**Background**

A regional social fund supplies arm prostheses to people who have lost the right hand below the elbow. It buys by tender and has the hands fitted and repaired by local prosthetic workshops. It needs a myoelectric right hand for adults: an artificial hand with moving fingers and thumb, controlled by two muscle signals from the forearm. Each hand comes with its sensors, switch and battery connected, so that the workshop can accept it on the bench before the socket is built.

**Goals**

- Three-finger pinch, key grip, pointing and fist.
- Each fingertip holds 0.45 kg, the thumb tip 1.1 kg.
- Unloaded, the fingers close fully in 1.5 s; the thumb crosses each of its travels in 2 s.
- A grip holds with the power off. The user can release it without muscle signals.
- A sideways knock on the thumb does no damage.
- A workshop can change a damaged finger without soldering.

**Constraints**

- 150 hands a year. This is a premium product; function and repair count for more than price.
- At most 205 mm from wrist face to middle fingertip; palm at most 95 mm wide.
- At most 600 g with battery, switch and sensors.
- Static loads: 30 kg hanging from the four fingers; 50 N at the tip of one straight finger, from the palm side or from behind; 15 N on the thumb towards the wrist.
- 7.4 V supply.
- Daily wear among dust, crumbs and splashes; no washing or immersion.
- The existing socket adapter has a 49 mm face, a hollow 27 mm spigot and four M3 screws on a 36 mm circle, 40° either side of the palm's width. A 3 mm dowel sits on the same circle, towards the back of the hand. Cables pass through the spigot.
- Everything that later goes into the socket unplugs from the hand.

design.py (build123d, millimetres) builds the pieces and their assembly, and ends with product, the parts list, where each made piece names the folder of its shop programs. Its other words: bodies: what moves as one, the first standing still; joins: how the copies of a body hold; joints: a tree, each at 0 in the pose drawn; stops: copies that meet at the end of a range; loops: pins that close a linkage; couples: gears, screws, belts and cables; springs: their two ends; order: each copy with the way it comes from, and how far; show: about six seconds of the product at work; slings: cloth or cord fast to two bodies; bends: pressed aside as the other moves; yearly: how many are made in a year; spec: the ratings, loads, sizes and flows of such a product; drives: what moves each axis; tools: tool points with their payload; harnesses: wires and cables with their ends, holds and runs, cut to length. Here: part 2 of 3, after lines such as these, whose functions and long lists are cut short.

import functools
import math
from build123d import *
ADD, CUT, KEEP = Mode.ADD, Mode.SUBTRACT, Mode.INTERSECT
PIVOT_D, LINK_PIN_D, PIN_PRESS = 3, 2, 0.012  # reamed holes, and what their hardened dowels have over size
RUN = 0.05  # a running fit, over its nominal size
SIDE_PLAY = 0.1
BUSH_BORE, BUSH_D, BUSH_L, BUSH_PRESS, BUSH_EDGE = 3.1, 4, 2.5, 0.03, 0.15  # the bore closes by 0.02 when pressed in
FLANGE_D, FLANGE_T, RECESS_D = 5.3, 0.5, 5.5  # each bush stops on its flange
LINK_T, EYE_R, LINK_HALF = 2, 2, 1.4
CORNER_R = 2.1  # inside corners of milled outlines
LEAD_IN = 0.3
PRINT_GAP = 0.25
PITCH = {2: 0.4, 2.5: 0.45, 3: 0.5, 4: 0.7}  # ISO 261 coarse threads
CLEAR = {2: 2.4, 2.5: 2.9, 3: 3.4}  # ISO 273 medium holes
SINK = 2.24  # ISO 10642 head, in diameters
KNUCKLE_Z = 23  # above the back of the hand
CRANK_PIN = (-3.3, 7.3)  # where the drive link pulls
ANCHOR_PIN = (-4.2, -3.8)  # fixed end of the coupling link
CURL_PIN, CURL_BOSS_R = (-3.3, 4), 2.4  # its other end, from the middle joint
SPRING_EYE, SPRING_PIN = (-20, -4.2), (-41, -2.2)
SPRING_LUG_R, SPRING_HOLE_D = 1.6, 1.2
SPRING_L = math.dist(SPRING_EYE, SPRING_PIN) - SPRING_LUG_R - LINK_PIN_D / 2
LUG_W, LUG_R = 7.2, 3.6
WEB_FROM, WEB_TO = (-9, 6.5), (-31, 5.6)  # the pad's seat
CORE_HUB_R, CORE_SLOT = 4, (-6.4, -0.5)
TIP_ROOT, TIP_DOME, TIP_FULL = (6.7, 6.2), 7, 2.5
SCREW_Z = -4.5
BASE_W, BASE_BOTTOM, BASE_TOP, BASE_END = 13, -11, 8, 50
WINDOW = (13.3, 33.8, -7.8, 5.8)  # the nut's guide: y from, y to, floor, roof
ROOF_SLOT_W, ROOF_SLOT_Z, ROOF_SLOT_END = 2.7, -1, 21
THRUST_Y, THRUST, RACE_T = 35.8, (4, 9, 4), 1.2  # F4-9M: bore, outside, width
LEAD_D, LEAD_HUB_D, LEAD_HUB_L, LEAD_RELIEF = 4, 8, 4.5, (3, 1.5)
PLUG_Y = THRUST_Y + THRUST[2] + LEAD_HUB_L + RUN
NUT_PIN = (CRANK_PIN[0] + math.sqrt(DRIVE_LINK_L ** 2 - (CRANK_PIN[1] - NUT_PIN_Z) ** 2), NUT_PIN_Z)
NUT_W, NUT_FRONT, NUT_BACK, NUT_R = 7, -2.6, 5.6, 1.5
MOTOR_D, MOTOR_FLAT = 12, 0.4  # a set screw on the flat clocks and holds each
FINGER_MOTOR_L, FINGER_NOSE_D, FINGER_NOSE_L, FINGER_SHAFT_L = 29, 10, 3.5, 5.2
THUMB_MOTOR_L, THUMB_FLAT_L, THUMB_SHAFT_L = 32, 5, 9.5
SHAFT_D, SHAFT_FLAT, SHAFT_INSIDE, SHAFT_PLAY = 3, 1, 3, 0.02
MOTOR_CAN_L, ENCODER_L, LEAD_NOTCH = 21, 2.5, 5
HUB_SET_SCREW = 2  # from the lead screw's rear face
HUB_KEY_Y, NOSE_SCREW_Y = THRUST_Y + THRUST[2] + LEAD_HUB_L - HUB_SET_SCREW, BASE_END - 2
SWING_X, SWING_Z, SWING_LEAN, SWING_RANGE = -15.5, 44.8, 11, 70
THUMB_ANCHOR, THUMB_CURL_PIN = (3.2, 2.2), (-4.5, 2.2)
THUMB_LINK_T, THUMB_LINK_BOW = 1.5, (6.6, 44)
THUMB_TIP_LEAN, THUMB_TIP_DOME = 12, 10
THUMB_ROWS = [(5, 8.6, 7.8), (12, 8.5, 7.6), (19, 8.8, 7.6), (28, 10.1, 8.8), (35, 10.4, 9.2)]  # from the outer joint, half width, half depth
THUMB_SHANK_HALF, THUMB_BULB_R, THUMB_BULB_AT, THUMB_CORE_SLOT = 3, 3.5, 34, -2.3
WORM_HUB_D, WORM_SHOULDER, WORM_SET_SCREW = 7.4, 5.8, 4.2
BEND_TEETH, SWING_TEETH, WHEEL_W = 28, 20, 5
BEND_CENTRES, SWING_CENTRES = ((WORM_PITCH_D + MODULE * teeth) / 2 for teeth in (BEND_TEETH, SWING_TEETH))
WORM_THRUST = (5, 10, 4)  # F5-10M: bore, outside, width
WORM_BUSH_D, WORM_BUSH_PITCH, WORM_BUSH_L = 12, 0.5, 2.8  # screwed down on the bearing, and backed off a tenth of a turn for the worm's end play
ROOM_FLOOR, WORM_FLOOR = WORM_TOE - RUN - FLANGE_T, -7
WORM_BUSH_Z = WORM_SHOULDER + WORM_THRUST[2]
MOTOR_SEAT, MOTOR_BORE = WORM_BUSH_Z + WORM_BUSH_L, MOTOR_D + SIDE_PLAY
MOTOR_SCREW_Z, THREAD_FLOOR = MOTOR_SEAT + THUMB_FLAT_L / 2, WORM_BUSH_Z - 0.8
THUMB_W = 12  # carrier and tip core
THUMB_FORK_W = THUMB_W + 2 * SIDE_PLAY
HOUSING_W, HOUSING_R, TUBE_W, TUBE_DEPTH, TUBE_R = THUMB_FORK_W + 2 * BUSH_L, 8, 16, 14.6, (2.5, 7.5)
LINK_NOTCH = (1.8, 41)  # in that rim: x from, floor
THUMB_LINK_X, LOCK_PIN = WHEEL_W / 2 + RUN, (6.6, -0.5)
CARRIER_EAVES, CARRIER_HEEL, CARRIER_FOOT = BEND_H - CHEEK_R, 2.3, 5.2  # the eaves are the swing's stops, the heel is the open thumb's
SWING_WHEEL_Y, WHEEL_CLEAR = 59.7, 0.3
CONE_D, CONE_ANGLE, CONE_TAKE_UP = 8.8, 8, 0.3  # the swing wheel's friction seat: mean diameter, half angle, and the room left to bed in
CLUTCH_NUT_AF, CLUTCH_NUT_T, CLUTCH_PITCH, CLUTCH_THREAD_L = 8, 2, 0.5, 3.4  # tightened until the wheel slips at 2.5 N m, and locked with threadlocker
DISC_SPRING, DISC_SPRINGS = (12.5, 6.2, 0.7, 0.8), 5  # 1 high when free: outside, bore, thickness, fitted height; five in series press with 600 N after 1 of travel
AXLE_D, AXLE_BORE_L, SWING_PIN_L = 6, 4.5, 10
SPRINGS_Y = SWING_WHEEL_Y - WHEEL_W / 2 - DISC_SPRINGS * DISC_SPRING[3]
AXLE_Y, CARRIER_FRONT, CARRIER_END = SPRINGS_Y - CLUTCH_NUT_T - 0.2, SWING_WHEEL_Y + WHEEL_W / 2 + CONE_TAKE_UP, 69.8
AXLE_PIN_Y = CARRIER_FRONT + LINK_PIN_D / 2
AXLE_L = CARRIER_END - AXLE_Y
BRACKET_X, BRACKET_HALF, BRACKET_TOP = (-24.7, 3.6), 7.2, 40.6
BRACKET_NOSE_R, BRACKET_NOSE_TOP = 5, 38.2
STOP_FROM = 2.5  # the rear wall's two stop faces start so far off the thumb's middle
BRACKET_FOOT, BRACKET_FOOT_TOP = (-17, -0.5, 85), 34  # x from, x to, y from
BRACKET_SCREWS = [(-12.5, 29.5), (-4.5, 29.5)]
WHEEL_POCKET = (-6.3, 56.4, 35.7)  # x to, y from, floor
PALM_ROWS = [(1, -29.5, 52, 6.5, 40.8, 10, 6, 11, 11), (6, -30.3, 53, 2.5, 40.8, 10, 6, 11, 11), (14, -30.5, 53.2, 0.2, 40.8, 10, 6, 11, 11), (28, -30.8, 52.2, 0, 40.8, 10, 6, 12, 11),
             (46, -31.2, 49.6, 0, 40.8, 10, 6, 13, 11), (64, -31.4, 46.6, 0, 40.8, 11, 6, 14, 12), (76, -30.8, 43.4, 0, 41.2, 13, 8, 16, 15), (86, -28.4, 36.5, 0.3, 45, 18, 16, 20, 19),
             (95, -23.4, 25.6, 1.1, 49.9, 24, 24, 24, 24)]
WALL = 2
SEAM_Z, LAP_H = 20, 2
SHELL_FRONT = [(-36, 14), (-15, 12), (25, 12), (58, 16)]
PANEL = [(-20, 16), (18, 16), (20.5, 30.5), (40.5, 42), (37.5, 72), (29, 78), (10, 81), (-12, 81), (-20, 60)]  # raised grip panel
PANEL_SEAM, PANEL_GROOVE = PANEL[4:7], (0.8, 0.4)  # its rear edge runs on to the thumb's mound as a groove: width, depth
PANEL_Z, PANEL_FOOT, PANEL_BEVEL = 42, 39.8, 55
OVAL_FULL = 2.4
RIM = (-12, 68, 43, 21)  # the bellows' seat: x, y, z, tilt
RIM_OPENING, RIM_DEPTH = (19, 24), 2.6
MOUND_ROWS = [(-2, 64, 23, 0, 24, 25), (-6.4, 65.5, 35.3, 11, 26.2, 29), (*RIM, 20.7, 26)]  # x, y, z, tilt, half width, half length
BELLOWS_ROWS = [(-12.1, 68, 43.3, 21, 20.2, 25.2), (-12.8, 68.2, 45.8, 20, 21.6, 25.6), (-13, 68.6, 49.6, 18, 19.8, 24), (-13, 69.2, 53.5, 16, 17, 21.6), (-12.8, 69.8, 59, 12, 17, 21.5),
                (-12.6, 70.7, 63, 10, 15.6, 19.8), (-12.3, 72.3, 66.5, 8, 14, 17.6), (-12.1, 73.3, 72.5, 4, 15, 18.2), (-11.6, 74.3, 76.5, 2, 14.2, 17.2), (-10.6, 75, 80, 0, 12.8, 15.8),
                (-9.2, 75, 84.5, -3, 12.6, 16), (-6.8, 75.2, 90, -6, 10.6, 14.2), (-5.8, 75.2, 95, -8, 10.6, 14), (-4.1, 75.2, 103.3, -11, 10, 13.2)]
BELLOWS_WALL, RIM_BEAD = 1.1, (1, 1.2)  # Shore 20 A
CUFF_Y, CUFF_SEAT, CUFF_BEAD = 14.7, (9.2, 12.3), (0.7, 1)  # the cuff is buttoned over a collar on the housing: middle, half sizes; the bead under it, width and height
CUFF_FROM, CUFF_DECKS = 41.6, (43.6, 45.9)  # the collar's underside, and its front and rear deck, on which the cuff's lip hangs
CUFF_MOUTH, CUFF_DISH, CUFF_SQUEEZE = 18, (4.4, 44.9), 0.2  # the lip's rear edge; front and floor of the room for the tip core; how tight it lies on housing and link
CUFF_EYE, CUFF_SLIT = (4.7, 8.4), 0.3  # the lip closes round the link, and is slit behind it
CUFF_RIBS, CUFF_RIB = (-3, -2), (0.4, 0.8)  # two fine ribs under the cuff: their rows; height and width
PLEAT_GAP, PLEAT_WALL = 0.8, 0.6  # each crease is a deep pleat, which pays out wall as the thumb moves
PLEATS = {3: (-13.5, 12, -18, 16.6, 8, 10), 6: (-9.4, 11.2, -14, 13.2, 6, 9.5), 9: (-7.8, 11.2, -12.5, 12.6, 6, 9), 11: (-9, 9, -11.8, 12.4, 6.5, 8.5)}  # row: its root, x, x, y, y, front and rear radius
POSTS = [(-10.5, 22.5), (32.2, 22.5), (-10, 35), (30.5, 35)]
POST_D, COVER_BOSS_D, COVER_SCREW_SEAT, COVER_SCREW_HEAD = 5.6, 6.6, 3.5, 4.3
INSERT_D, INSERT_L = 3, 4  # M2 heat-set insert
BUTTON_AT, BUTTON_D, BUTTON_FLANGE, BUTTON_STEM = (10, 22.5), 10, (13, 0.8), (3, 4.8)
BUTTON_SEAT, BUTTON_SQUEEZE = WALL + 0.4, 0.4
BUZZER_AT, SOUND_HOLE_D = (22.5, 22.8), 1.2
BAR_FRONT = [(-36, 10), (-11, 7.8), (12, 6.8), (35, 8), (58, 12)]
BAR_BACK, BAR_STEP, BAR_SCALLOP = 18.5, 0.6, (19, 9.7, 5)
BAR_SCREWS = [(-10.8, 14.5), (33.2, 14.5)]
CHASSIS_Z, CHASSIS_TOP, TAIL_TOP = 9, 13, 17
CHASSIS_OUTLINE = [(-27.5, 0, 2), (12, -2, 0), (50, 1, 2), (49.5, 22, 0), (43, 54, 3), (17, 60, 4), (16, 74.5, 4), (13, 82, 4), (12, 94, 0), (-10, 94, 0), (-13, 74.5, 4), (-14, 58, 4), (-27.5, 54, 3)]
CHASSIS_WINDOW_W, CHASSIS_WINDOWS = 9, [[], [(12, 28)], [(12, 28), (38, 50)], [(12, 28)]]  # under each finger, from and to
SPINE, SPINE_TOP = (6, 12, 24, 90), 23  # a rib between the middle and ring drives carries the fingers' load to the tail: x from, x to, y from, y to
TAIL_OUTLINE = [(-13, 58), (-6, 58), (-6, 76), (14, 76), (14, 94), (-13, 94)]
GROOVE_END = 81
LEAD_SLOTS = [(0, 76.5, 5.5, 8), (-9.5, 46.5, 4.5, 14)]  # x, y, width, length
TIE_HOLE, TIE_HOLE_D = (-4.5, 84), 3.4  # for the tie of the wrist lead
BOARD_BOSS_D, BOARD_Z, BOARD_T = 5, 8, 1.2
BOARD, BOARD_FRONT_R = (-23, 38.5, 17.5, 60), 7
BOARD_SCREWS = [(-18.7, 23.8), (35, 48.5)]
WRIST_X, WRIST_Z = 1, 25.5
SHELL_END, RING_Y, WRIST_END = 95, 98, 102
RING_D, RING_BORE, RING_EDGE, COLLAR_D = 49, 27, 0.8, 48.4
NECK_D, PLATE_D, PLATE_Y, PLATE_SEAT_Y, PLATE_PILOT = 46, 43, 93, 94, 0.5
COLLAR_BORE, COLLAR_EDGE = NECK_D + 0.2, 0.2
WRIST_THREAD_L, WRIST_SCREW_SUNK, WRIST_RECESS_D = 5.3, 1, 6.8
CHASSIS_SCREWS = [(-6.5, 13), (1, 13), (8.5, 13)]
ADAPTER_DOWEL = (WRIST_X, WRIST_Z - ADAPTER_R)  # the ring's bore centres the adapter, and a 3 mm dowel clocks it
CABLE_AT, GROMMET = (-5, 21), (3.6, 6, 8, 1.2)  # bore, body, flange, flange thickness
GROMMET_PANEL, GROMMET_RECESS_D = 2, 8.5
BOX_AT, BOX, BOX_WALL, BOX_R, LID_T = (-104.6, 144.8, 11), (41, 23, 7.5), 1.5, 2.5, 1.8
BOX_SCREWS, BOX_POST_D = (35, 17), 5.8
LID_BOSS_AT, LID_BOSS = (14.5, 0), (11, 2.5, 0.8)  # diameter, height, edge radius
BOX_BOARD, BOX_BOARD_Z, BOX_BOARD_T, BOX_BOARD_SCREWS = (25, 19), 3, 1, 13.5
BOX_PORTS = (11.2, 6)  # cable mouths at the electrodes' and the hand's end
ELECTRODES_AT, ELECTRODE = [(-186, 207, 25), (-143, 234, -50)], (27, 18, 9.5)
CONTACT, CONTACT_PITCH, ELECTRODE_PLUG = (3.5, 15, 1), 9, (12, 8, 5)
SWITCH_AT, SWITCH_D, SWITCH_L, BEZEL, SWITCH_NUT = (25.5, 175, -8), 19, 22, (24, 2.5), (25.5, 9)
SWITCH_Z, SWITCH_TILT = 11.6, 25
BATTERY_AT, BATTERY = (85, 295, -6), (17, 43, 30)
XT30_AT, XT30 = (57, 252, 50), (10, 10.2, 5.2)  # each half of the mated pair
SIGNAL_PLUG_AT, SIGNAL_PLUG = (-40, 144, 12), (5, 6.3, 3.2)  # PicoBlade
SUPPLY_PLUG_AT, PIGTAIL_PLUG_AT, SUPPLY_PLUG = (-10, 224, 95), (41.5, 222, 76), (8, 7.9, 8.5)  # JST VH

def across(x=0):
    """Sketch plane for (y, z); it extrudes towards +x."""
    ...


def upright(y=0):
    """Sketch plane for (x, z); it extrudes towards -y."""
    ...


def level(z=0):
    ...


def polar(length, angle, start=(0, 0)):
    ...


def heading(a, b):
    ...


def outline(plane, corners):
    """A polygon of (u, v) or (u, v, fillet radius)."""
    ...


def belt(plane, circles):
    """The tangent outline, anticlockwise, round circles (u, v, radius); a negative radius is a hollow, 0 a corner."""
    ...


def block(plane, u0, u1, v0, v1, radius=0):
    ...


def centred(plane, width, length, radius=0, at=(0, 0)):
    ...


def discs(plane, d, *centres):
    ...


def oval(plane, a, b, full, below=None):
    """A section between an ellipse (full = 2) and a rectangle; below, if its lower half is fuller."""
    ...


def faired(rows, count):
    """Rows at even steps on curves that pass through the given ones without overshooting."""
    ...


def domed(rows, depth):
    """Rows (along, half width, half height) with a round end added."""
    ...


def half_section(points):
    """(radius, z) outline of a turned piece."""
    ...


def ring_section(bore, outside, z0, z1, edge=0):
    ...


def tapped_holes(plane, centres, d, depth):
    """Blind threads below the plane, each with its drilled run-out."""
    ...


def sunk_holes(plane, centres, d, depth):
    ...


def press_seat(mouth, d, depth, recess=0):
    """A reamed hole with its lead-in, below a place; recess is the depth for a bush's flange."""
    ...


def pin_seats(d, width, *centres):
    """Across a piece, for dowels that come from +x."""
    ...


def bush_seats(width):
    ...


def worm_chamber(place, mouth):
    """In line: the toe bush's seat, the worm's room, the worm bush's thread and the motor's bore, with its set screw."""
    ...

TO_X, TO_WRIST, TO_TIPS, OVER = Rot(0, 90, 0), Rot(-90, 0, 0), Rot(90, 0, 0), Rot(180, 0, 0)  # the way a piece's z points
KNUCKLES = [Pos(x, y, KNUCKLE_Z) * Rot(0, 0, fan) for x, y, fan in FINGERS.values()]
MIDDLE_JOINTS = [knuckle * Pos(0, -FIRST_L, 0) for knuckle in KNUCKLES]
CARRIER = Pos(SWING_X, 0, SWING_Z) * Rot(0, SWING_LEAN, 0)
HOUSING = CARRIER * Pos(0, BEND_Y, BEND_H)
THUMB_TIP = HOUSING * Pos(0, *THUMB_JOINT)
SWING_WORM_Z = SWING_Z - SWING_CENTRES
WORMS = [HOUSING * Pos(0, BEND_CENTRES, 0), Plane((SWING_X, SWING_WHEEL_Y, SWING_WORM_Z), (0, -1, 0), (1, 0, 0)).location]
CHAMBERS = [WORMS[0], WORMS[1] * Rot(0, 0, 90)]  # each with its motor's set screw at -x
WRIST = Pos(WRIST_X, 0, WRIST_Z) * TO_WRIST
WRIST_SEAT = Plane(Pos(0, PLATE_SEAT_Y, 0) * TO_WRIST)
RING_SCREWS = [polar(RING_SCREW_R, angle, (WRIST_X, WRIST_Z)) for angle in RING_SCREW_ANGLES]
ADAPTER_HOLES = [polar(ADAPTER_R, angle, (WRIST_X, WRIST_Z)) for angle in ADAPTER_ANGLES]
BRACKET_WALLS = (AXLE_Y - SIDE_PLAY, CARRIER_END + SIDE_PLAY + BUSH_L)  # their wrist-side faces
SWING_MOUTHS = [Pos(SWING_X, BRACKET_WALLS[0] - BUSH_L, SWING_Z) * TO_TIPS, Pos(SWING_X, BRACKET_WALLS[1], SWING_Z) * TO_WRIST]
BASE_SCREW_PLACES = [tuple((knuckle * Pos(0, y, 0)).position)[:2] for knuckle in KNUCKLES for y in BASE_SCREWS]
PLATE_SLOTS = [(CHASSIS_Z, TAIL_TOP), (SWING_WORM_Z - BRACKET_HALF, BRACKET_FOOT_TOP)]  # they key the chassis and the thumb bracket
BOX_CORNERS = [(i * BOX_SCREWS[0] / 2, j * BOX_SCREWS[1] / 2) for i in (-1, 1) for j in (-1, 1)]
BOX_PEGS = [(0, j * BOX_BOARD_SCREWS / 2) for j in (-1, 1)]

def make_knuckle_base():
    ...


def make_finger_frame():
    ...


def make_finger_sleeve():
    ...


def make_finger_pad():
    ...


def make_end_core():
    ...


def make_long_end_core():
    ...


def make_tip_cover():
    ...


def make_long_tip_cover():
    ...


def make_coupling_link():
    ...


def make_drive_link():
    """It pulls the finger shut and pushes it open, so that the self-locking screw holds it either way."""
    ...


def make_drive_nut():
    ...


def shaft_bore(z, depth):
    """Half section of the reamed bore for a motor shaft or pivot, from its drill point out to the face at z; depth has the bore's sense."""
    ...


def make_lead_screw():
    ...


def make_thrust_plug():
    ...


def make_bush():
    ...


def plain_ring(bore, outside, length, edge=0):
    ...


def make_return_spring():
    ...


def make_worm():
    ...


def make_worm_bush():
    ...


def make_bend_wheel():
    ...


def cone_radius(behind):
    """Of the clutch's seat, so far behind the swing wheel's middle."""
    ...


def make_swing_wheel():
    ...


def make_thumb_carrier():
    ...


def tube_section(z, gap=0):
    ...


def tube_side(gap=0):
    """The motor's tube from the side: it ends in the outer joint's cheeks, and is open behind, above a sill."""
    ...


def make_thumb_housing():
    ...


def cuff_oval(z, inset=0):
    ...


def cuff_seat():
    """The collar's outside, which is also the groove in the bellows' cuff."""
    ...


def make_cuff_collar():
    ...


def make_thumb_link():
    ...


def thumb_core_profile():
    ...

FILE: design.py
def make_thumb_core():
    with BuildPart() as core:
        extrude(thumb_core_profile(), THUMB_W / 2, both=True)
        extrude(block(across(THUMB_LINK_X - SIDE_PLAY), -2 * CORE_HUB_R, THUMB_CORE_SLOT, -CORE_HUB_R, 2 * CORE_HUB_R), THUMB_LINK_T + 2 * SIDE_PLAY, mode=CUT)
        bush_seats(THUMB_W)
        pin_seats(LINK_PIN_D, THUMB_W, THUMB_CURL_PIN)
    return core.part


def thumb_sections():
    return [oval(Plane(Rot(-THUMB_TIP_LEAN, 0, 0)).offset(along), a, b, TIP_FULL) for along, a, b in faired(domed(THUMB_ROWS, THUMB_TIP_DOME), 24)]


def make_thumb_cover():
    with BuildPart() as cover:
        loft(thumb_sections())
        extrude(thumb_core_profile(), THUMB_W / 2, both=True, mode=CUT)
    return cover.part


def under_eaves(swing, x):
    """(x, z) in the hand of a point on the carrier's eaves."""
    return polar(x, swing - SWING_LEAN, polar(CARRIER_EAVES, 90 + swing - SWING_LEAN, (SWING_X, SWING_Z)))


def make_thumb_bracket():
    (x0, x1), (foot_x0, foot_x1, foot_y), (pocket_x, pocket_y, pocket_z) = BRACKET_X, BRACKET_FOOT, WHEEL_POCKET
    y0, y1, z0, (front, rear), r = SWING_WHEEL_Y - BRACKET_HALF, SWING_WHEEL_Y + BRACKET_HALF, SWING_WORM_Z - BRACKET_HALF, BRACKET_WALLS, BRACKET_NOSE_R
    stops = [under_eaves(0, THUMB_W / 2), under_eaves(0, STOP_FROM), under_eaves(SWING_RANGE, -STOP_FROM), under_eaves(SWING_RANGE, -THUMB_W)]
    side = stops[0][0]
    plan = outline(level(z0), [(x0, y0), (x1, y0), (x1, y1), (side, y1, 4.2), (side, foot_y - 6, 4.2), (foot_x1, foot_y, 2), (foot_x1, PLATE_SEAT_Y), (foot_x0, PLATE_SEAT_Y), (foot_x0, foot_y - 3, 4.2), (x0, rear)])
    with BuildPart() as bracket:
        extrude(block(level(z0), x0, x1, y0, y1), BRACKET_TOP - z0)
        extrude(block(level(BRACKET_NOSE_TOP), x0, pocket_x, y0, y1), BRACKET_HALF, mode=CUT)
        extrude(outline(level(pocket_z), [(x0, pocket_y), (pocket_x, pocket_y, CORNER_R), (pocket_x, y1), (x0, y1)]), BRACKET_HALF, mode=CUT)
        extrude(block(level(z0), x0, x1, y1, rear), pocket_z - z0)
        extrude(block(level(z0), x0, x1, rear, PLATE_SEAT_Y), BRACKET_FOOT_TOP - z0)
        extrude(outline(upright(rear), [(stops[-1][0], z0), (side, z0), *stops]), BUSH_L)
        extrude(plan, SWING_Z, mode=KEEP)
        extrude(block(level(SWING_WORM_Z), SWING_X - r, SWING_X + r, front, y0), BRACKET_NOSE_TOP - SWING_WORM_Z)
        extrude(belt(upright(front), [(SWING_X - r, SWING_WORM_Z, 0), (SWING_X + r, SWING_WORM_Z, 0), (SWING_X, SWING_Z, r)]), BUSH_L)
        for mouth in SWING_MOUTHS:
            press_seat(mouth, BUSH_D, BUSH_L, FLANGE_T)
        worm_chamber(CHAMBERS[1], x1 - SWING_X)
        press_seat(WORMS[1] * Pos(0, 0, x1 - SWING_X), MOTOR_BORE, 1)
        tapped_holes(WRIST_SEAT, [(x, -z) for x, z in BRACKET_SCREWS], 3, WRIST_THREAD_L)
    return bracket.part


def axle_cone():
    """(radius, z) of the cone's small and large end."""
    return [(cone_radius(behind), SWING_WHEEL_Y + behind - AXLE_Y) for behind in (CONE_TAKE_UP - WHEEL_W / 2, WHEEL_W / 2 + CONE_TAKE_UP - SIDE_PLAY)]


def make_swing_axle():
    r, (small, large) = (AXLE_D - SHAFT_PLAY) / 2, axle_cone()
    with BuildPart() as axle:  # nut and disc springs press the wheel on to the cone
        revolve(half_section([*shaft_bore(0, AXLE_BORE_L), (r - LEAD_IN, 0), (AXLE_D / 2, LEAD_IN), (AXLE_D / 2, small[1]), small, large, (r, large[1]), (r, AXLE_L - LEAD_IN), (r - LEAD_IN, AXLE_L),
                              *shaft_bore(AXLE_L, -AXLE_BORE_L)[::-1]]), Axis.Z)
        extrude(discs(across(), LINK_PIN_D, (0, AXLE_PIN_Y - AXLE_Y)), AXLE_D, both=True, mode=CUT)
    return axle.part


def tilted(x, y, z, tilt):
    return Plane(Pos(x, y, z) * Rot(0, -tilt, 0))


def ovals(rows, inset=0):
    return [oval(tilted(*place), a - inset, b - inset, OVAL_FULL) for *place, a, b in rows]


def rim_oval(height, inset=0):
    return oval(tilted(*RIM).offset(height), RIM_OPENING[0] - inset, RIM_OPENING[1] - inset, OVAL_FULL)


def waist(plane, x0, x1, y0, y1, front, rear, inset=0):
    return outline(plane, [(x0 + inset, y0 + inset, front - inset), (x1 - inset, y0 + inset, front - inset), (x1 - inset, y1 - inset, rear - inset), (x0 + inset, y1 - inset, rear - inset)])


def pleats(wall=0):
    """The gaps of the pleats; with a wall, all that they take from the room inside."""
    with BuildPart(mode=Mode.PRIVATE) as gaps:
        for row, root in PLEATS.items():
            plane = tilted(*BELLOWS_ROWS[row][:4])
            extrude(discs(plane, 2 * max(RIM_OPENING))[0] - waist(plane, *root, wall), PLEAT_GAP / 2 + wall, both=True)
    return gaps.part


@functools.cache
def bellows_body():
    rows = faired(BELLOWS_ROWS, 30)
    with BuildPart() as outside:
        loft(ovals(rows))
        extrude(ovals([rows[n] for n in CUFF_RIBS], -CUFF_RIB[0]), CUFF_RIB[1] / 2, both=True)
        add(pleats(), mode=CUT)
        extrude(rim_oval(-RIM_DEPTH, RUN), RIM_DEPTH + 1)
        extrude(rim_oval(-RIM_DEPTH, -RIM_BEAD[0]), RIM_BEAD[1])
    return outside.part


def cuff_room():
    """Bead, groove and lip. The lip lies on the housing all round, fills the link's notch up to the motor, and wipes the link."""
    link = THUMB_LINK_X + THUMB_LINK_T / 2
    with BuildPart(mode=Mode.PRIVATE) as room:
        extrude(tube_section(CUFF_FROM, -CUFF_SQUEEZE), 10)
        extrude(tube_side(-CUFF_SQUEEZE), TUBE_W, both=True, mode=KEEP)
        extrude(block(level(CUFF_FROM), LINK_NOTCH[0], THUMB_FORK_W / 2, 0, BEND_CENTRES), CUFF_DISH[1] - CUFF_FROM, mode=CUT)
        extrude(discs(level(CUFF_FROM), MOTOR_D, (0, BEND_CENTRES)), CUFF_DISH[1] - CUFF_FROM)
        extrude(block(level(CUFF_DISH[1]), -THUMB_FORK_W / 2, THUMB_FORK_W / 2, CUFF_DISH[0], CUFF_MOUTH, CORNER_R), 10)
        for width, y in ((THUMB_LINK_T - CUFF_SQUEEZE, CUFF_EYE[1]), (CUFF_SLIT, BEND_CENTRES)):
            extrude(block(level(CUFF_FROM), link - width / 2, link + width / 2, CUFF_EYE[0], y), 10)
        add(cuff_seat())
        extrude(cuff_oval(CUFF_FROM, CUFF_BEAD[0]), -CUFF_BEAD[1] - SIDE_PLAY)
    return room.part


@functools.cache
def bellows_room():
    rows = faired(BELLOWS_ROWS, 30)
    with BuildPart() as inside:
        loft(ovals(rows[1:], BELLOWS_WALL))
        split(bisect_by=Plane(HOUSING).offset(CUFF_FROM - CUFF_BEAD[1]), keep=Keep.BOTTOM)
        add(pleats(PLEAT_WALL), mode=CUT)
        add(HOUSING * cuff_room())
        extrude(rim_oval(-RIM_DEPTH - 1, BELLOWS_WALL), RIM_DEPTH + 4.5)
    return inside.part


def make_thumb_bellows():
    with BuildPart() as bellows:
        add(bellows_body())
        add(bellows_room(), mode=CUT)
    return bellows.part


# ---- Palm pieces
def palm_section(y, x0, x1, z0, z1, radii):
    return outline(upright(y), [(x0, z1, radii[0]), (x0, z0, radii[3]), (x1, z0, radii[2]), (x1, z1, radii[1])])


@functools.cache
def palm_body(inset=0):
    rows, sections = faired(PALM_ROWS, 18), []
    for before, row, after in zip(rows[:1] + rows[:-1], rows, rows[1:] + rows[-1:]):
        sides = [row[i] + way * inset * math.hypot(1, (after[i] - before[i]) / (after[0] - before[0])) for i, way in ((1, 1), (2, -1), (3, 1), (4, -1))]
        largest = min(sides[1] - sides[0], sides[3] - sides[2]) / 2 - 0.3
        sections.append(palm_section(row[0], *sides, [min(r - inset, largest) for r in row[5:]]))
    with BuildPart() as body:
        loft(sections)
    return body.part


def ahead_of(edge, z, shift=0):
    """All that lies on the fingers' side of an edge seen from above."""
    return outline(level(z), [(edge[0][0], -20), (edge[-1][0], -20), *[(x, y + shift) for x, y in edge[::-1]]])


def wrist_neck():
    """The shells' neck, which the collar holds on the wrist plate."""
    extrude(discs(upright(RING_Y - PRINT_GAP), NECK_D, (WRIST_X, WRIST_Z)), RING_Y - PRINT_GAP - PLATE_Y)
    extrude(discs(upright(RING_Y), PLATE_D + PRINT_GAP, (WRIST_X, WRIST_Z)), RING_Y - PLATE_Y + PRINT_GAP, mode=CUT)


def make_palm_shell():
    with BuildPart() as room:
        add(palm_body(WALL))
        extrude(rim_oval(1, -2 * WALL), -1 - RIM_DEPTH, mode=CUT)  # leaves a rim for the bellows' bead
    with BuildPart() as seam:
        extrude(outline(level(SEAM_Z), [(x, y + side * PANEL_GROOVE[0] / 2) for side in (-1, 1) for x, y in PANEL_SEAM[::side]]), PANEL_Z)
        add(palm_body(PANEL_GROOVE[1]), mode=CUT)
    with BuildPart() as shell:
        add(palm_body())
        add(seam.part, mode=CUT)
        extrude(outline(level(PANEL_Z), PANEL), PANEL_FOOT - PANEL_Z, taper=-PANEL_BEVEL)
        loft(ovals(MOUND_ROWS))
        add(room.part, mode=CUT)
        loft(ovals(MOUND_ROWS[:2], WALL + 0.5) + [rim_oval(-2, 0.3)], mode=CUT)
        extrude(rim_oval(-RIM_DEPTH - 1), RIM_DEPTH + 2, mode=CUT)
        extrude(rim_oval(-RIM_DEPTH - WALL, -RIM_BEAD[0] - RUN), RIM_BEAD[1] + WALL + RUN, mode=CUT)
        loft([rim_oval(0, -2.2), rim_oval(10, -9)], mode=CUT)
        wrist_neck()
        extrude(centred(level(WRIST_Z), PLATE_D + PRINT_GAP, 2 * (RING_Y - PLATE_Y + 1), at=(WRIST_X, RING_Y)), SEAM_Z - WRIST_Z, mode=CUT)
        split(bisect_by=level(SEAM_Z), keep=Keep.TOP)
        add(palm_body((WALL - PRINT_GAP) / 2).split(level(SEAM_Z + LAP_H + PRINT_GAP), Keep.BOTTOM), mode=CUT)
        extrude(ahead_of(SHELL_FRONT, 0), 2 * PANEL_Z, mode=CUT)
        extrude(discs(level(CHASSIS_TOP), POST_D, *POSTS), PANEL_FOOT - CHASSIS_TOP)
        extrude(discs(level(CHASSIS_TOP), INSERT_D, *POSTS), INSERT_L + 2, mode=CUT)
    return shell.part


def make_back_cover():
    with BuildPart() as lip:
        add(palm_body((WALL + PRINT_GAP) / 2))
        extrude(block(level(SEAM_Z - 1), -60, 60, 0, PLATE_Y - 1), LAP_H + 1, mode=KEEP)
    with BuildPart() as room:
        add(palm_body(WALL))
        split(bisect_by=upright(PALM_ROWS[0][0] + 1), keep=Keep.BOTTOM)
    with BuildPart() as cover:
        add(palm_body())
        split(bisect_by=level(SEAM_Z), keep=Keep.BOTTOM)
        add(lip.part)
        add(room.part, mode=CUT)
        wrist_neck()
        extrude(block(level(SEAM_Z), -60, 60, PLATE_Y - 0.5, WRIST_END), RING_D, mode=CUT)
        extrude(ahead_of(SHELL_FRONT, CHASSIS_Z - PRINT_GAP), SEAM_Z, mode=CUT)
        extrude(discs(level(WALL / 2), COVER_BOSS_D, *POSTS), BOARD_Z - BOARD_T - WALL / 2)
        extrude(discs(level(-1), CLEAR[2], *POSTS), CHASSIS_Z, mode=CUT)
        extrude(discs(level(-1), COVER_SCREW_HEAD, *POSTS), COVER_SCREW_SEAT + 1, mode=CUT)
        extrude(discs(level(WALL / 2), BUTTON_FLANGE[0] + 1, BUTTON_AT), BUTTON_SEAT - WALL / 2)
        extrude(discs(level(-1), BUTTON_D, BUTTON_AT) + discs(level(-1), SOUND_HOLE_D, *[polar(2, angle, BUZZER_AT) for angle in (90, 210, 330)]), 2 * WALL, mode=CUT)
    return cover.part


def make_knuckle_bar():
    _, x0, x1, z0, z1, *radii = PALM_ROWS[2]
    inside = lambda inset: palm_section(BAR_BACK, x0 + inset, x1 - inset, z0, z1 - inset, [r - inset for r in radii])
    width, depth, radius = BAR_SCALLOP
    with BuildPart() as bar:
        extrude(inside(BAR_STEP), BAR_BACK)
        extrude(ahead_of(SHELL_FRONT, -1, -PRINT_GAP), 2 * z1, mode=KEEP)
        extrude(inside(WALL + 2 * PRINT_GAP), BAR_BACK)
        extrude(outline(across(), [(BAR_BACK, CHASSIS_TOP), (BAR_BACK, z1), (BAR_FRONT[2][1] - 0.5, z1, 6), (BAR_FRONT[2][1] - 0.5, CHASSIS_TOP)]), 60, both=True, mode=KEEP)
        extrude(ahead_of(BAR_FRONT, 0), z1, mode=CUT)
        for knuckle, left, right in zip(KNUCKLES, (2, 1, 1, 1), (1, 1, 1, 2)):
            extrude(block(Plane(knuckle), -width / 2, width / 2, -depth, depth, radius), z1, both=True, mode=CUT)
            extrude(block(Plane(knuckle).offset(BASE_TOP + PRINT_GAP), -left * BASE_W / 2 - PRINT_GAP, right * BASE_W / 2 + PRINT_GAP, 0, BASE_END), -z1, mode=CUT)
            extrude(block(Plane(knuckle), -ROOF_SLOT_W / 2, ROOF_SLOT_W / 2, 0, BASE_END), BASE_TOP + 4, mode=CUT)
        extrude(discs(level(CHASSIS_TOP), INSERT_D, *BAR_SCREWS), INSERT_L + 2, mode=CUT)
    return bar.part


def make_button_cap():
    r, (flange_d, flange_t), (stem_d, stem_top), seat = (BUTTON_D + BUTTON_SQUEEZE) / 2, BUTTON_FLANGE, BUTTON_STEM, BUTTON_SEAT
    with BuildPart() as cap:
        revolve(half_section([(0, 0.3), (r, 0.3, 0.6), (r, seat), (flange_d / 2, seat), (flange_d / 2, seat + flange_t), (r - 1, seat + flange_t), (r - 1.1, 1.1, 0.5), (stem_d / 2 + 0.2, 1.1, 0.5),
                              (stem_d / 2, stem_top), (0, stem_top)]), Axis.Z)
    return cap.part


def make_chassis():
    with BuildPart() as chassis:
        extrude(outline(level(CHASSIS_Z), TAIL_OUTLINE), TAIL_TOP - CHASSIS_Z)
        extrude(outline(level(CHASSIS_Z), CHASSIS_OUTLINE), TAIL_TOP, mode=KEEP)
        extrude(outline(level(CHASSIS_Z), CHASSIS_OUTLINE), CHASSIS_TOP - CHASSIS_Z)
        extrude(block(level(CHASSIS_Z), *SPINE), SPINE_TOP - CHASSIS_Z)
        for knuckle, left, right in zip(KNUCKLES, (3, 1, 1, 1), (1, 1, 1, 3)):  # a groove locates each finger module
            extrude(block(Plane(knuckle).offset(BASE_BOTTOM), -left * BASE_W / 2 - RUN, right * BASE_W / 2 + RUN, -10, GROOVE_END, CORNER_R), SPINE_TOP, mode=CUT)
        extrude([block(Plane(knuckle), -CHASSIS_WINDOW_W / 2, CHASSIS_WINDOW_W / 2, *span, 3) for knuckle, spans in zip(KNUCKLES, CHASSIS_WINDOWS) for span in spans], -KNUCKLE_Z, mode=CUT)
        extrude([centred(level(), width, length, CORNER_R, (x, y)) for x, y, width, length in LEAD_SLOTS], TAIL_TOP, mode=CUT)
        extrude(discs(level(BOARD_Z), BOARD_BOSS_D, *POSTS, *BOARD_SCREWS), CHASSIS_Z - BOARD_Z)
        extrude(discs(level(), CLEAR[2], *POSTS) + discs(level(), 2, *BOARD_SCREWS) + discs(level(), TIE_HOLE_D, TIE_HOLE), TAIL_TOP, mode=CUT)
        underside = Plane(Pos(0, 0, CHASSIS_Z) * OVER)
        sunk_holes(underside, [(x, -y) for x, y in BASE_SCREW_PLACES], 2.5, CHASSIS_TOP - CHASSIS_Z)
        sunk_holes(underside, [(x, -y) for x, y in BAR_SCREWS], 2, CHASSIS_TOP - CHASSIS_Z)
        tapped_holes(WRIST_SEAT, [(x, -z) for x, z in CHASSIS_SCREWS], 3, WRIST_THREAD_L)
    return chassis.part


def make_main_board():
    x0, x1, y0, y1 = BOARD
    with BuildPart() as board:  # fitted upside down, its parts towards the back cover
        extrude(outline(level(), [(x0, -y1, 1), (x1, -y1, 1), (x1, -y0, BOARD_FRONT_R), (x0, -y0, BOARD_FRONT_R)]), BOARD_T)
        extrude(discs(level(), 2.2, *[(x, -y) for x, y in POSTS + BOARD_SCREWS]), BOARD_T, mode=CUT)
    return board.part


def on_wrist(points):
    """(x, z) of the hand as (x, y) of the round wrist pieces."""
    return [(x - WRIST_X, WRIST_Z - z) for x, z in points]


def make_wrist_plate():
    face = RING_Y + PLATE_PILOT
    with BuildPart() as plate:
        revolve(ring_section(0, PLATE_D - RUN, PLATE_Y, face, LEAD_IN), Axis.Z)
        extrude([block(level(PLATE_Y), -PLATE_D, PLATE_D, WRIST_Z - z1 - RUN, WRIST_Z - z0 + RUN) for z0, z1 in PLATE_SLOTS], PLATE_SEAT_Y - PLATE_Y, mode=CUT)
        sunk_holes(level(face - WRIST_SCREW_SUNK), on_wrist(CHASSIS_SCREWS + BRACKET_SCREWS), 3, face - PLATE_Y)
        extrude(discs(level(face), WRIST_RECESS_D, *on_wrist(CHASSIS_SCREWS + BRACKET_SCREWS)), -WRIST_SCREW_SUNK, mode=CUT)
        extrude(discs(level(PLATE_Y), 2.5, *on_wrist(RING_SCREWS)) + discs(level(PLATE_Y), 3, *on_wrist(ADAPTER_HOLES)) + discs(level(PLATE_Y), GROMMET[1], *on_wrist([CABLE_AT])), face - PLATE_Y, mode=CUT)
        extrude(discs(level(PLATE_Y), GROMMET_RECESS_D, *on_wrist([CABLE_AT])), face - GROMMET_PANEL - PLATE_Y, mode=CUT)
    return plate.part


def make_wrist_ring():
    r, bore, recess = RING_D / 2, RING_BORE / 2, RING_Y + PLATE_PILOT
    with BuildPart() as ring:
        revolve(half_section([(bore, recess), (PLATE_D / 2, recess), (PLATE_D / 2, RING_Y), (r - LEAD_IN, RING_Y), (r, RING_Y + LEAD_IN), (r, WRIST_END - RING_EDGE), (r - RING_EDGE, WRIST_END), (bore, WRIST_END)]), Axis.Z)
        sunk_holes(level(WRIST_END), on_wrist(RING_SCREWS), 2.5, WRIST_END - RING_Y)
        extrude(discs(level(RING_Y), CLEAR[3], *on_wrist(ADAPTER_HOLES)) + discs(level(RING_Y), PIVOT_D, *on_wrist([ADAPTER_DOWEL])), WRIST_END - RING_Y, mode=CUT)
    return ring.part


def make_wrist_collar():
    return plain_ring(COLLAR_BORE, COLLAR_D, RING_Y - SHELL_END, COLLAR_EDGE)

# ---- Distribution box
def make_box_case():
    length, width, height = BOX
    with BuildPart() as case:
        extrude(centred(level(), length, width, BOX_R), height)
        chamfer(case.faces().sort_by(Axis.Z)[0].edges(), 0.5)
        extrude(centred(level(BOX_WALL), length - 2 * BOX_WALL, width - 2 * BOX_WALL, BOX_R - BOX_WALL), height, mode=CUT)
        extrude(discs(level(BOX_WALL), BOX_POST_D, *BOX_CORNERS), height - BOX_WALL)
        extrude(discs(level(BOX_WALL), INSERT_D, *BOX_CORNERS), height, mode=CUT)
        extrude(discs(level(BOX_WALL), BOARD_BOSS_D, *BOX_PEGS), BOX_BOARD_Z - BOX_WALL)
        extrude(discs(level(BOX_BOARD_Z), 2, *BOX_PEGS), BOX_BOARD_T - 0.1)
        for end, port in zip((-1, 1), BOX_PORTS):
            extrude(block(across(end * length / 2), -port / 2, port / 2, BOX_BOARD_Z + BOX_BOARD_T, 2 * height, 1), -end * BOX_WALL, mode=CUT)
    return case.part


def make_distribution_board():
    with BuildPart() as board:
        extrude(centred(level(), *BOX_BOARD, 1), BOX_BOARD_T)
        extrude(discs(level(), 2.2, *BOX_PEGS), BOX_BOARD_T, mode=CUT)
    return board.part


def make_box_lid():
    length, width, height = BOX
    with BuildPart() as lid:
        extrude(centred(level(height), length, width, BOX_R), LID_T)
        chamfer(lid.faces().sort_by(Axis.Z)[-1].edges(), 0.4)
        extrude(discs(level(height + LID_T), LID_BOSS[0], LID_BOSS_AT), LID_BOSS[1])
        fillet(lid.faces().sort_by(Axis.Z)[-1].edges(), LID_BOSS[2])
        extrude(discs(level(height), BOARD_BOSS_D - 1, *BOX_PEGS), BOX_BOARD_Z + BOX_BOARD_T - height)  # they hold the board on its pegs
        sunk_holes(level(height + LID_T), BOX_CORNERS, 2, LID_T)
    return lid.part


# ---- Bought parts
def gearmotor(length):
    r = MOTOR_D / 2
    revolve(half_section([(0, -length), (r - 0.3, -length), (r, 0.3 - length), (r, -LEAD_IN), (r - LEAD_IN, 0), (0, 0)]), Axis.Z)
    for seam in (MOTOR_CAN_L - length, ENCODER_L - length):  # gearhead, motor, encoder
        revolve(ring_section(MOTOR_D - 0.5, MOTOR_D, seam, seam + 0.4), Axis.Z, mode=CUT)
    extrude(block(level(-length), -r, r, -r, -LEAD_NOTCH), ENCODER_L, mode=CUT)


def make_finger_motor():
    r = (FINGER_NOSE_D - SHAFT_PLAY) / 2
    with BuildPart() as motor:
        gearmotor(FINGER_MOTOR_L)
        extrude(discs(level(), 2 * r), FINGER_NOSE_L)
        extrude(block(level(), -r, r, FINGER_NOSE_D / 2 - MOTOR_FLAT, MOTOR_D), FINGER_NOSE_L, mode=CUT)
        extrude(discs(level(FINGER_NOSE_L), SHAFT_D + RUN), -SHAFT_INSIDE - RUN, mode=CUT)
    return motor.part


def make_thumb_motor():
    r = MOTOR_D / 2
    with BuildPart() as motor:
        gearmotor(THUMB_MOTOR_L)
        extrude(block(level(), -MOTOR_D, MOTOR_FLAT - r, -r, r), -THUMB_FLAT_L, mode=CUT)
        extrude(discs(level(), SHAFT_D + RUN), -SHAFT_INSIDE - RUN, mode=CUT)
    return motor.part


def motor_shaft(length):
    with BuildPart() as shaft:
        extrude(discs(level(-SHAFT_INSIDE), SHAFT_D - SHAFT_PLAY), SHAFT_INSIDE + length)
        extrude(block(level(0.5), -SHAFT_D, SHAFT_D, SHAFT_FLAT, SHAFT_D), length, mode=CUT)
    return shaft.part


def thrust_bearing(bore, outside, width):
    """Its fixed race, and its turning race with the balls."""
    return plain_ring(bore + 0.2, outside, RACE_T), plain_ring(bore, outside - 0.2, width - RACE_T)


def make_disc_spring():
    outside, bore, thickness, height = DISC_SPRING
    with BuildPart() as spring:
        revolve(half_section([(outside / 2, 0), (outside / 2, thickness), (bore / 2 + 0.5, height), (bore / 2, height), (bore / 2, height - thickness), (outside / 2 - 0.5, 0)]), Axis.Z)
    return spring.part


def dowel(d, length):
    with BuildPart() as pin:
        revolve(ring_section(0, d + PIN_PRESS, 0, length, d / 10), Axis.Z)
    return pin.part


def hexagon(plane, flats):
    return outline(plane, [polar(flats / math.sqrt(3), angle) for angle in range(0, 360, 60)])


def make_clutch_nut():
    with BuildPart() as nut:
        extrude(hexagon(level(), CLUTCH_NUT_AF), CLUTCH_NUT_T)
        extrude(discs(level(), AXLE_D), CLUTCH_NUT_T, mode=CUT)
    return nut.part


def socket_screw(d, length, head, key, key_depth):
    with BuildPart() as screw:
        revolve(half_section([(0, -length), (0.38 * d, -length), (d / 2, 0.12 * d - length), *head, (0, head[-1][1])]), Axis.Z)
        extrude(hexagon(level(head[-1][1]), key), -key_depth, mode=CUT)
    return screw.part


def sunk_screw(d, length):
    return socket_screw(d, length, [(d / 2, (1 - SINK) * d / 2), (SINK * d / 2, 0)], {2: 1.3, 2.5: 1.5, 3: 2}[d], 0.44 * d)


def cap_screw(length):
    return socket_screw(2, length, [(1, 0), (1.9, 0), (1.9, 1.8), (1.75, 2)], 1.5, 1.1)


def set_screw(d, length):
    return socket_screw(d, length, [(d / 2, 0)], {2: 0.9, 2.5: 1.3}[d], 0.4 * d)


def make_insert():
    with BuildPart() as insert:
        revolve(ring_section(2, INSERT_D, -INSERT_L, 0), Axis.Z)
    return insert.part


def make_grommet():
    bore, body, flange, thickness = GROMMET
    with BuildPart() as grommet:
        revolve(ring_section(bore, body, -GROMMET_PANEL, 0), Axis.Z)
        for z in (0, -GROMMET_PANEL - thickness):
            revolve(ring_section(bore, flange, z, z + thickness, 0.3), Axis.Z)
    return grommet.part


def soft_box(length, width, height, radius):
    with BuildPart() as box:
        extrude(centred(level(), length, width), height)
        fillet(box.edges(), radius)
    return box.part


def make_contact_bar():
    with BuildPart() as bar:
        extrude(centred(level(), *CONTACT[:2], 1.2), CONTACT[2])
        fillet(bar.faces().sort_by(Axis.Z)[-1].edges(), 0.6)
    return bar.part


def make_power_switch():
    with BuildPart() as switch:
        extrude(discs(level(), SWITCH_D), SWITCH_L - 6)
        extrude(centred(level(), 14, 10, 2), SWITCH_L)
        revolve(ring_section(SWITCH_D, SWITCH_NUT[0], 1, 1 + SWITCH_NUT[1], 1), Axis.Z)
    return switch.part


def make_switch_bezel():
    with BuildPart() as bezel:
        revolve(ring_section(0, BEZEL[0], -BEZEL[1], 0, 0.8), Axis.Z)
        revolve(ring_section(14, 16, -BEZEL[1], 0.6 - BEZEL[1]), Axis.Z, mode=CUT)
    return bezel.part


def plug_half(length, width, height):
    with BuildPart() as plug:
        extrude(block(across(), -width / 2, width / 2, 0, height, height / 4), length)
        chamfer(plug.faces().sort_by(Axis.X)[-1].edges(), 0.4)
    return plug.part


# ---- Places
def pinned(frame, at, length):
    """A dowel across the frame, centred."""
    return frame * Pos(-length / 2, *at) * TO_X


def flat_on(x):
    """A flat link, its outline in (y, z)."""
    return across(x).location


def on_bench(x, y, turn):
    return Pos(x, y, 0) * Rot(0, 0, turn)


def point(frame, x=0, y=0, z=0):
    return [round(v, 3) for v in (frame * Pos(x, y, z)).position]


def way(frame, x=0, y=0, z=0):
    return [round(v, 6) for v in (frame * Pos(x, y, z)).position - frame.position]


SPRING_WAY = heading(SPRING_EYE, SPRING_PIN)
SPRING_ENDS = [polar(along, SPRING_WAY, SPRING_EYE) for along in (SPRING_LUG_R, SPRING_LUG_R + SPRING_L)]
DRIVE_LINKS = [knuckle * flat_on(-LINK_T / 2) * Pos(*CRANK_PIN) * Rot(0, 0, heading(CRANK_PIN, NUT_PIN)) for knuckle in KNUCKLES]
FINGER_MOTORS = [knuckle * Pos(0, BASE_END, SCREW_Z) * TO_TIPS for knuckle in KNUCKLES]
LEAD_SCREWS = [knuckle * Pos(0, THRUST_Y + THRUST[2], SCREW_Z) * TO_TIPS for knuckle in KNUCKLES]
THUMB_MOTORS, THUMB_SHAFTS = ([place * Pos(0, 0, MOTOR_SEAT) * OVER for place in places] for places in (CHAMBERS, WORMS))
DISC_PLACES = [CARRIER * Pos(0, SPRINGS_Y + (n + 1 - n % 2) * DISC_SPRING[3], 0) * (TO_WRIST if n % 2 else TO_TIPS) for n in range(DISC_SPRINGS)]
BOX_PLACE, BATTERY_PLACE = on_bench(*BOX_AT), on_bench(*BATTERY_AT)
ELECTRODES = [on_bench(*at) for at in ELECTRODES_AT]
SWITCH = on_bench(*SWITCH_AT) * Pos(0, 0, SWITCH_Z) * Rot(SWITCH_TILT, 0, 0) * TO_WRIST
SIGNAL_PLUGS, SUPPLY_PLUGS, BATTERY_PLUGS = ([on_bench(*at) * Rot(0, 0, turn) for at in pairs for turn in (0, 180)] for pairs in ([SIGNAL_PLUG_AT], [SUPPLY_PLUG_AT, PIGTAIL_PLUG_AT], [XT30_AT]))
ELECTRODE_PLUGS = [place * Rot(0, 0, 180) * Pos(ELECTRODE[0] / 2, 0, 3) for place in ELECTRODES]

if __name__ == "__main__":
    base, frame, sleeve, pad = make_knuckle_base(), make_finger_frame(), make_finger_sleeve(), make_finger_pad()
    core, tip, coupling_link, drive_link = make_end_core(), make_tip_cover(), make_coupling_link(), make_drive_link()
    nut, lead_screw, bush, spring, worm = make_drive_nut(), make_lead_screw(), make_bush(), make_return_spring(), make_worm()
    finger_motor, finger_shaft = make_finger_motor(), motor_shaft(FINGER_SHAFT_L)
    thumb_motor, thumb_shaft = make_thumb_motor(), motor_shaft(THUMB_SHAFT_L)
    (thrust_race, thrust_balls), (worm_race, worm_balls) = thrust_bearing(*THRUST), thrust_bearing(*WORM_THRUST)
    insert = make_insert()
    assembly = Compound(children=[
        Location() * make_chassis(),  # Chassis-1
        Location() * make_palm_shell(),  # Palm shell-1
        Location() * make_back_cover(),  # Back cover-1
        Location() * make_knuckle_bar(),  # Knuckle bar-1
        Location() * make_thumb_bellows(),  # Thumb bellows-1
        Pos(*BUTTON_AT) * make_button_cap(),  # Button cap-1
        Pos(0, 0, BOARD_Z) * OVER * make_main_board(),  # Main board-1
        WRIST * make_wrist_plate(),  # Wrist plate-1
        WRIST * make_wrist_ring(),  # Wrist ring-1
        WRIST * Pos(0, 0, SHELL_END) * make_wrist_collar(),  # Wrist collar-1
        Pos(CABLE_AT[0], RING_Y + PLATE_PILOT, CABLE_AT[1]) * TO_WRIST * make_grommet(),  # Grommet-1
        *[k * base for k in KNUCKLES],  # Knuckle base
        *[k * frame for k in KNUCKLES],  # Finger frame
        *[k * sleeve for k in KNUCKLES],  # Finger sleeve
        *[k * Pos(0, *WEB_TO) * Rot(heading(WEB_TO, WEB_FROM), 0, 0) * pad for k in KNUCKLES],  # Finger pad
        *[MIDDLE_JOINTS[i] * core for i in (0, 2, 3)],  # End core
        MIDDLE_JOINTS[1] * make_long_end_core(),  # Long end core-1
        MIDDLE_JOINTS[0] * tip,  # Black tip cover-1
        MIDDLE_JOINTS[1] * make_long_tip_cover(),  # Long tip cover-1
        *[j * tip for j in MIDDLE_JOINTS[2:]],  # Grey tip cover
        *[k * flat_on(-LINK_T / 2) * coupling_link for k in KNUCKLES],  # Coupling link
        *[d * drive_link for d in DRIVE_LINKS],  # Drive link
        *[k * Pos(0, NUT_PIN[0], 0) * nut for k in KNUCKLES],  # Drive nut
        *[s * lead_screw for s in LEAD_SCREWS],  # Lead screw
        *[k * Pos(0, *SPRING_ENDS[0]) * Rot(SPRING_WAY - 90, 0, 0) * spring for k in KNUCKLES],  # Return spring
        *[k * Pos(side * LUG_W / 2, 0, 0) * Rot(0, side * 90, 0) * bush for k in KNUCKLES + MIDDLE_JOINTS for side in (-1, 1)],  # Bush
        *[k * Pos(0, WINDOW[0], SCREW_Z) * TO_WRIST * bush for k in KNUCKLES],  # Bush
        *[f * Pos(side * w / 2, 0, 0) * Rot(0, side * 90, 0) * bush for f, w in ((HOUSING, HOUSING_W), (THUMB_TIP, THUMB_W)) for side in (-1, 1)],  # Bush
        *[w * Pos(0, 0, ROOM_FLOOR + FLANGE_T) * bush for w in WORMS],  # Bush
        *[m * bush for m in SWING_MOUTHS],  # Bush
        *[m * finger_motor for m in FINGER_MOTORS],  # Finger motor
        *[m * Pos(0, 0, FINGER_NOSE_L) * finger_shaft for m in FINGER_MOTORS],  # Finger motor shaft
        *[s * Pos(0, 0, THRUST[2] - RACE_T) * thrust_race for s in LEAD_SCREWS],  # Thrust bearing seat
        *[s * thrust_balls for s in LEAD_SCREWS],  # Thrust bearing runner
        *[s * Pos(0, SHAFT_FLAT + 3, HUB_SET_SCREW - LEAD_HUB_L) * TO_WRIST * set_screw(2, 3) for s in LEAD_SCREWS],  # Hub set screw
        *[k * Pos(0, PLUG_Y, SCREW_Z) * TO_WRIST * make_thrust_plug() for k in KNUCKLES],  # Thrust plug
        *[k * Pos(0, NOSE_SCREW_Y, SCREW_Z + FINGER_NOSE_D / 2 - MOTOR_FLAT + 3) * set_screw(2.5, 3) for k in KNUCKLES],  # Motor set screw
        *[pinned(k, (0, 0), 16) * dowel(PIVOT_D, 16) for k in KNUCKLES + [HOUSING, THUMB_TIP]],  # Pivot pin
        *[pinned(j, (0, 0), 14) * dowel(PIVOT_D, 14) for j in MIDDLE_JOINTS],  # Middle pin
        *[pinned(k, at, 7) * dowel(LINK_PIN_D, 7) for frames, at in ((KNUCKLES, ANCHOR_PIN), (MIDDLE_JOINTS, CURL_PIN)) for k in frames],  # Coupling pin
        *[pinned(k, at, 10) * dowel(LINK_PIN_D, 10) for at in (CRANK_PIN, SPRING_PIN) for k in KNUCKLES],  # Frame pin
        *[pinned(k, NUT_PIN, NUT_W) * dowel(LINK_PIN_D, NUT_W) for k in KNUCKLES],  # Drive pin
        Location() * make_thumb_bracket(),  # Thumb bracket-1
        CARRIER * make_thumb_carrier(),  # Thumb carrier-1
        HOUSING * make_thumb_housing(),  # Thumb housing-1
        HOUSING * make_cuff_collar(),  # Cuff collar-1
        HOUSING * flat_on(THUMB_LINK_X) * make_thumb_link(),  # Thumb link-1
        THUMB_TIP * make_thumb_core(),  # Thumb core-1
        THUMB_TIP * make_thumb_cover(),  # Thumb cover-1
        *[w * Rot(0, 0, -90) * worm for w in WORMS],  # Worm
        HOUSING * flat_on(0) * make_bend_wheel(),  # Bend wheel-1
        WORMS[1] * Pos(0, -SWING_CENTRES, 0) * flat_on(0) * make_swing_wheel(),  # Swing wheel-1
        CARRIER * Pos(0, AXLE_Y, 0) * TO_WRIST * make_swing_axle(),  # Swing axle-1
        *[place * make_disc_spring() for place in DISC_PLACES],  # Disc spring
        CARRIER * Pos(0, SPRINGS_Y, 0) * TO_TIPS * make_clutch_nut(),  # Clutch nut-1
        pinned(CARRIER, (AXLE_PIN_Y, 0), THUMB_W) * dowel(LINK_PIN_D, THUMB_W),  # Axle pin-1
        pinned(HOUSING, LOCK_PIN, THUMB_W) * dowel(PIVOT_D, THUMB_W),  # Lock pin-1
        *[m * Pos(0, 0, -BUSH_L - SIDE_PLAY - AXLE_BORE_L) * dowel(PIVOT_D, SWING_PIN_L) for m in SWING_MOUTHS],  # Swing pin
        THUMB_MOTORS[0] * thumb_motor,  # Thumb motor-1
        THUMB_SHAFTS[0] * thumb_shaft,  # Thumb motor shaft-1
        THUMB_MOTORS[1] * thumb_motor,  # Swing motor-1
        THUMB_SHAFTS[1] * thumb_shaft,  # Swing motor shaft-1
        *[c * Pos(MOTOR_FLAT - MOTOR_D / 2 - 3, 0, MOTOR_SCREW_Z) * Rot(0, -90, 0) * set_screw(2.5, 3) for c in CHAMBERS],  # Motor set screw
        *[w * Pos(0, -SHAFT_FLAT - 2.5, WORM_SET_SCREW) * TO_TIPS * set_screw(2, 2.5) for w in WORMS],  # Worm set screw
        *[w * Pos(0, 0, WORM_BUSH_Z) * make_worm_bush() for w in WORMS],  # Worm bush
        *[w * Pos(0, 0, WORM_BUSH_Z - RACE_T) * worm_race for w in WORMS],  # Worm bearing seat
        *[w * Pos(0, 0, WORM_SHOULDER) * worm_balls for w in WORMS],  # Worm bearing runner
        *[pinned(f, at, 12) * dowel(LINK_PIN_D, 12) for f, at in ((HOUSING, THUMB_ANCHOR), (THUMB_TIP, THUMB_CURL_PIN))],  # Thumb link pin
        *[Pos(x, y, CHASSIS_Z) * OVER * sunk_screw(2.5, 6) for x, y in BASE_SCREW_PLACES],  # Base screw
        *[Pos(x, RING_Y + PLATE_PILOT - WRIST_SCREW_SUNK, z) * TO_WRIST * sunk_screw(3, 8) for x, z in CHASSIS_SCREWS + BRACKET_SCREWS],  # Wrist screw
        *[Pos(x, WRIST_END, z) * TO_WRIST * sunk_screw(2.5, 8) for x, z in RING_SCREWS],  # Ring screw
        *[Pos(x, y, COVER_SCREW_SEAT) * OVER * cap_screw(14) for x, y in POSTS],  # Cover screw
        *[Pos(x, y, BOARD_Z - BOARD_T) * OVER * cap_screw(4) for x, y in BOARD_SCREWS],  # Board screw
        *[Pos(x, y, CHASSIS_Z) * OVER * sunk_screw(2, 8) for x, y in BAR_SCREWS],  # Bar screw
        *[Pos(x, y, CHASSIS_TOP) * OVER * insert for x, y in POSTS + BAR_SCREWS],  # Insert
        BOX_PLACE * make_box_case(),  # Box case-1
        BOX_PLACE * Pos(0, 0, BOX_BOARD_Z) * make_distribution_board(),  # Distribution board-1
        BOX_PLACE * make_box_lid(),  # Box lid-1
        *[BOX_PLACE * Pos(x, y, BOX[2]) * insert for x, y in BOX_CORNERS],  # Insert
        *[BOX_PLACE * Pos(x, y, BOX[2] + LID_T) * sunk_screw(2, 6) for x, y in BOX_CORNERS],  # Lid screw
        *[e * soft_box(*ELECTRODE, 1.4) for e in ELECTRODES],  # Electrode
        *[e * Pos(i * CONTACT_PITCH, 0, ELECTRODE[2]) * make_contact_bar() for e in ELECTRODES for i in (-1, 0, 1)],  # Electrode contact
        *[p * plug_half(*ELECTRODE_PLUG) for p in ELECTRODE_PLUGS],  # Electrode plug
        SWITCH * make_power_switch(),  # Power switch-1
        SWITCH * make_switch_bezel(),  # Power switch bezel-1
        BATTERY_PLACE * soft_box(*BATTERY, 6.5),  # Battery-1
        *[p * plug_half(*XT30) for p in BATTERY_PLUGS],  # Battery plug
        *[p * plug_half(*SUPPLY_PLUG) for p in SUPPLY_PLUGS],  # Supply plug
        *[p * plug_half(*SIGNAL_PLUG) for p in SIGNAL_PLUGS],  # Signal plug
    ])


# ---- Product
def copies(name, *numbers):
    return [f"{name}-{n}" for n in numbers]


def made(folder, material, finish, **more):
    return {"folder": folder, "material": material, "finish": finish, **more}


def thread(male, d, start, end, pitch=None):
    return {"male": male, "d": d, "pitch": pitch or PITCH[d], "from": list(start), "to": list(end)}


def bush_thread(chamber):
    return thread(False, WORM_BUSH_D, point(chamber, z=THREAD_FLOOR), point(chamber, z=MOTOR_SEAT), WORM_BUSH_PITCH)


def hinge(name, on, moves, at, axis, **more):
    return {"name": name, "type": "hinge", "on": on, "moves": moves, "at": at, "axis": axis, **more}


def put(names, source, travel, **more):
    return {"put": [names] if isinstance(names, str) else names, "from": source, "travel": travel, **more}


GREY, RUBBER_GREY, RUBBER_BLACK = "#a4a8a0 paint", "#94958f rubber", "#26272b rubber"
BLACK, DARK_GREY = "#1c1d20 anodised", "#66686a anodised"
AL6061, AL7075, BRONZE, HARD_STAINLESS = "aluminium 6061-T6", "aluminium 7075-T6", "phosphor bronze", "stainless spring steel 301"
GEAR_STEEL = "case-hardening steel 16MnCr5"
FINGER_MOTOR, THUMB_MOTOR, SWING_MOTOR = (f"coreless DC gear motor 12 mm, 7.4 V 0.62 A, planetary {ratio}:1, {20000 // ratio} rpm, magnetic encoder" for ratio in (25, 100, 125))
# The motor has 3.6 ohm and 3.5 mN m/A: 2.2 mN m rated, 3.5 at the bridges' 1 A limit, 2.6 at the swing's 0.75 A. Gearheads pass 80% in two stages and 70% in three.
# Screws, nut guides, worms, clutch and pins run in MoS2 grease, friction 0.12: a screw passes 31% and its guide 92%; a worm with its bearings 36%, or 29% against its toe.
EMG_ELECTRODE = "myoelectric electrode with amplifier, 5 to 19 V, 27 x 18 x 9.5"
POWER_SWITCH = "latching push-button switch 19 mm, 24 V 10 A"
UP, DOWN, WRISTWARD, TIPWARD = [0, 0, 1], [0, 0, -1], [0, 1, 0], [0, -1, 0]
CORES = ["End core-1", "Long end core-1", "End core-2", "End core-3"]
TIPS = ["Black tip cover-1", "Long tip cover-1", "Grey tip cover-1", "Grey tip cover-2"]
bodies, joins, joints, stops, loops, couples, springs, drives, tools, order = {"palm": ["Chassis-1"]}, [], [], [], [], [], [], [], [], []
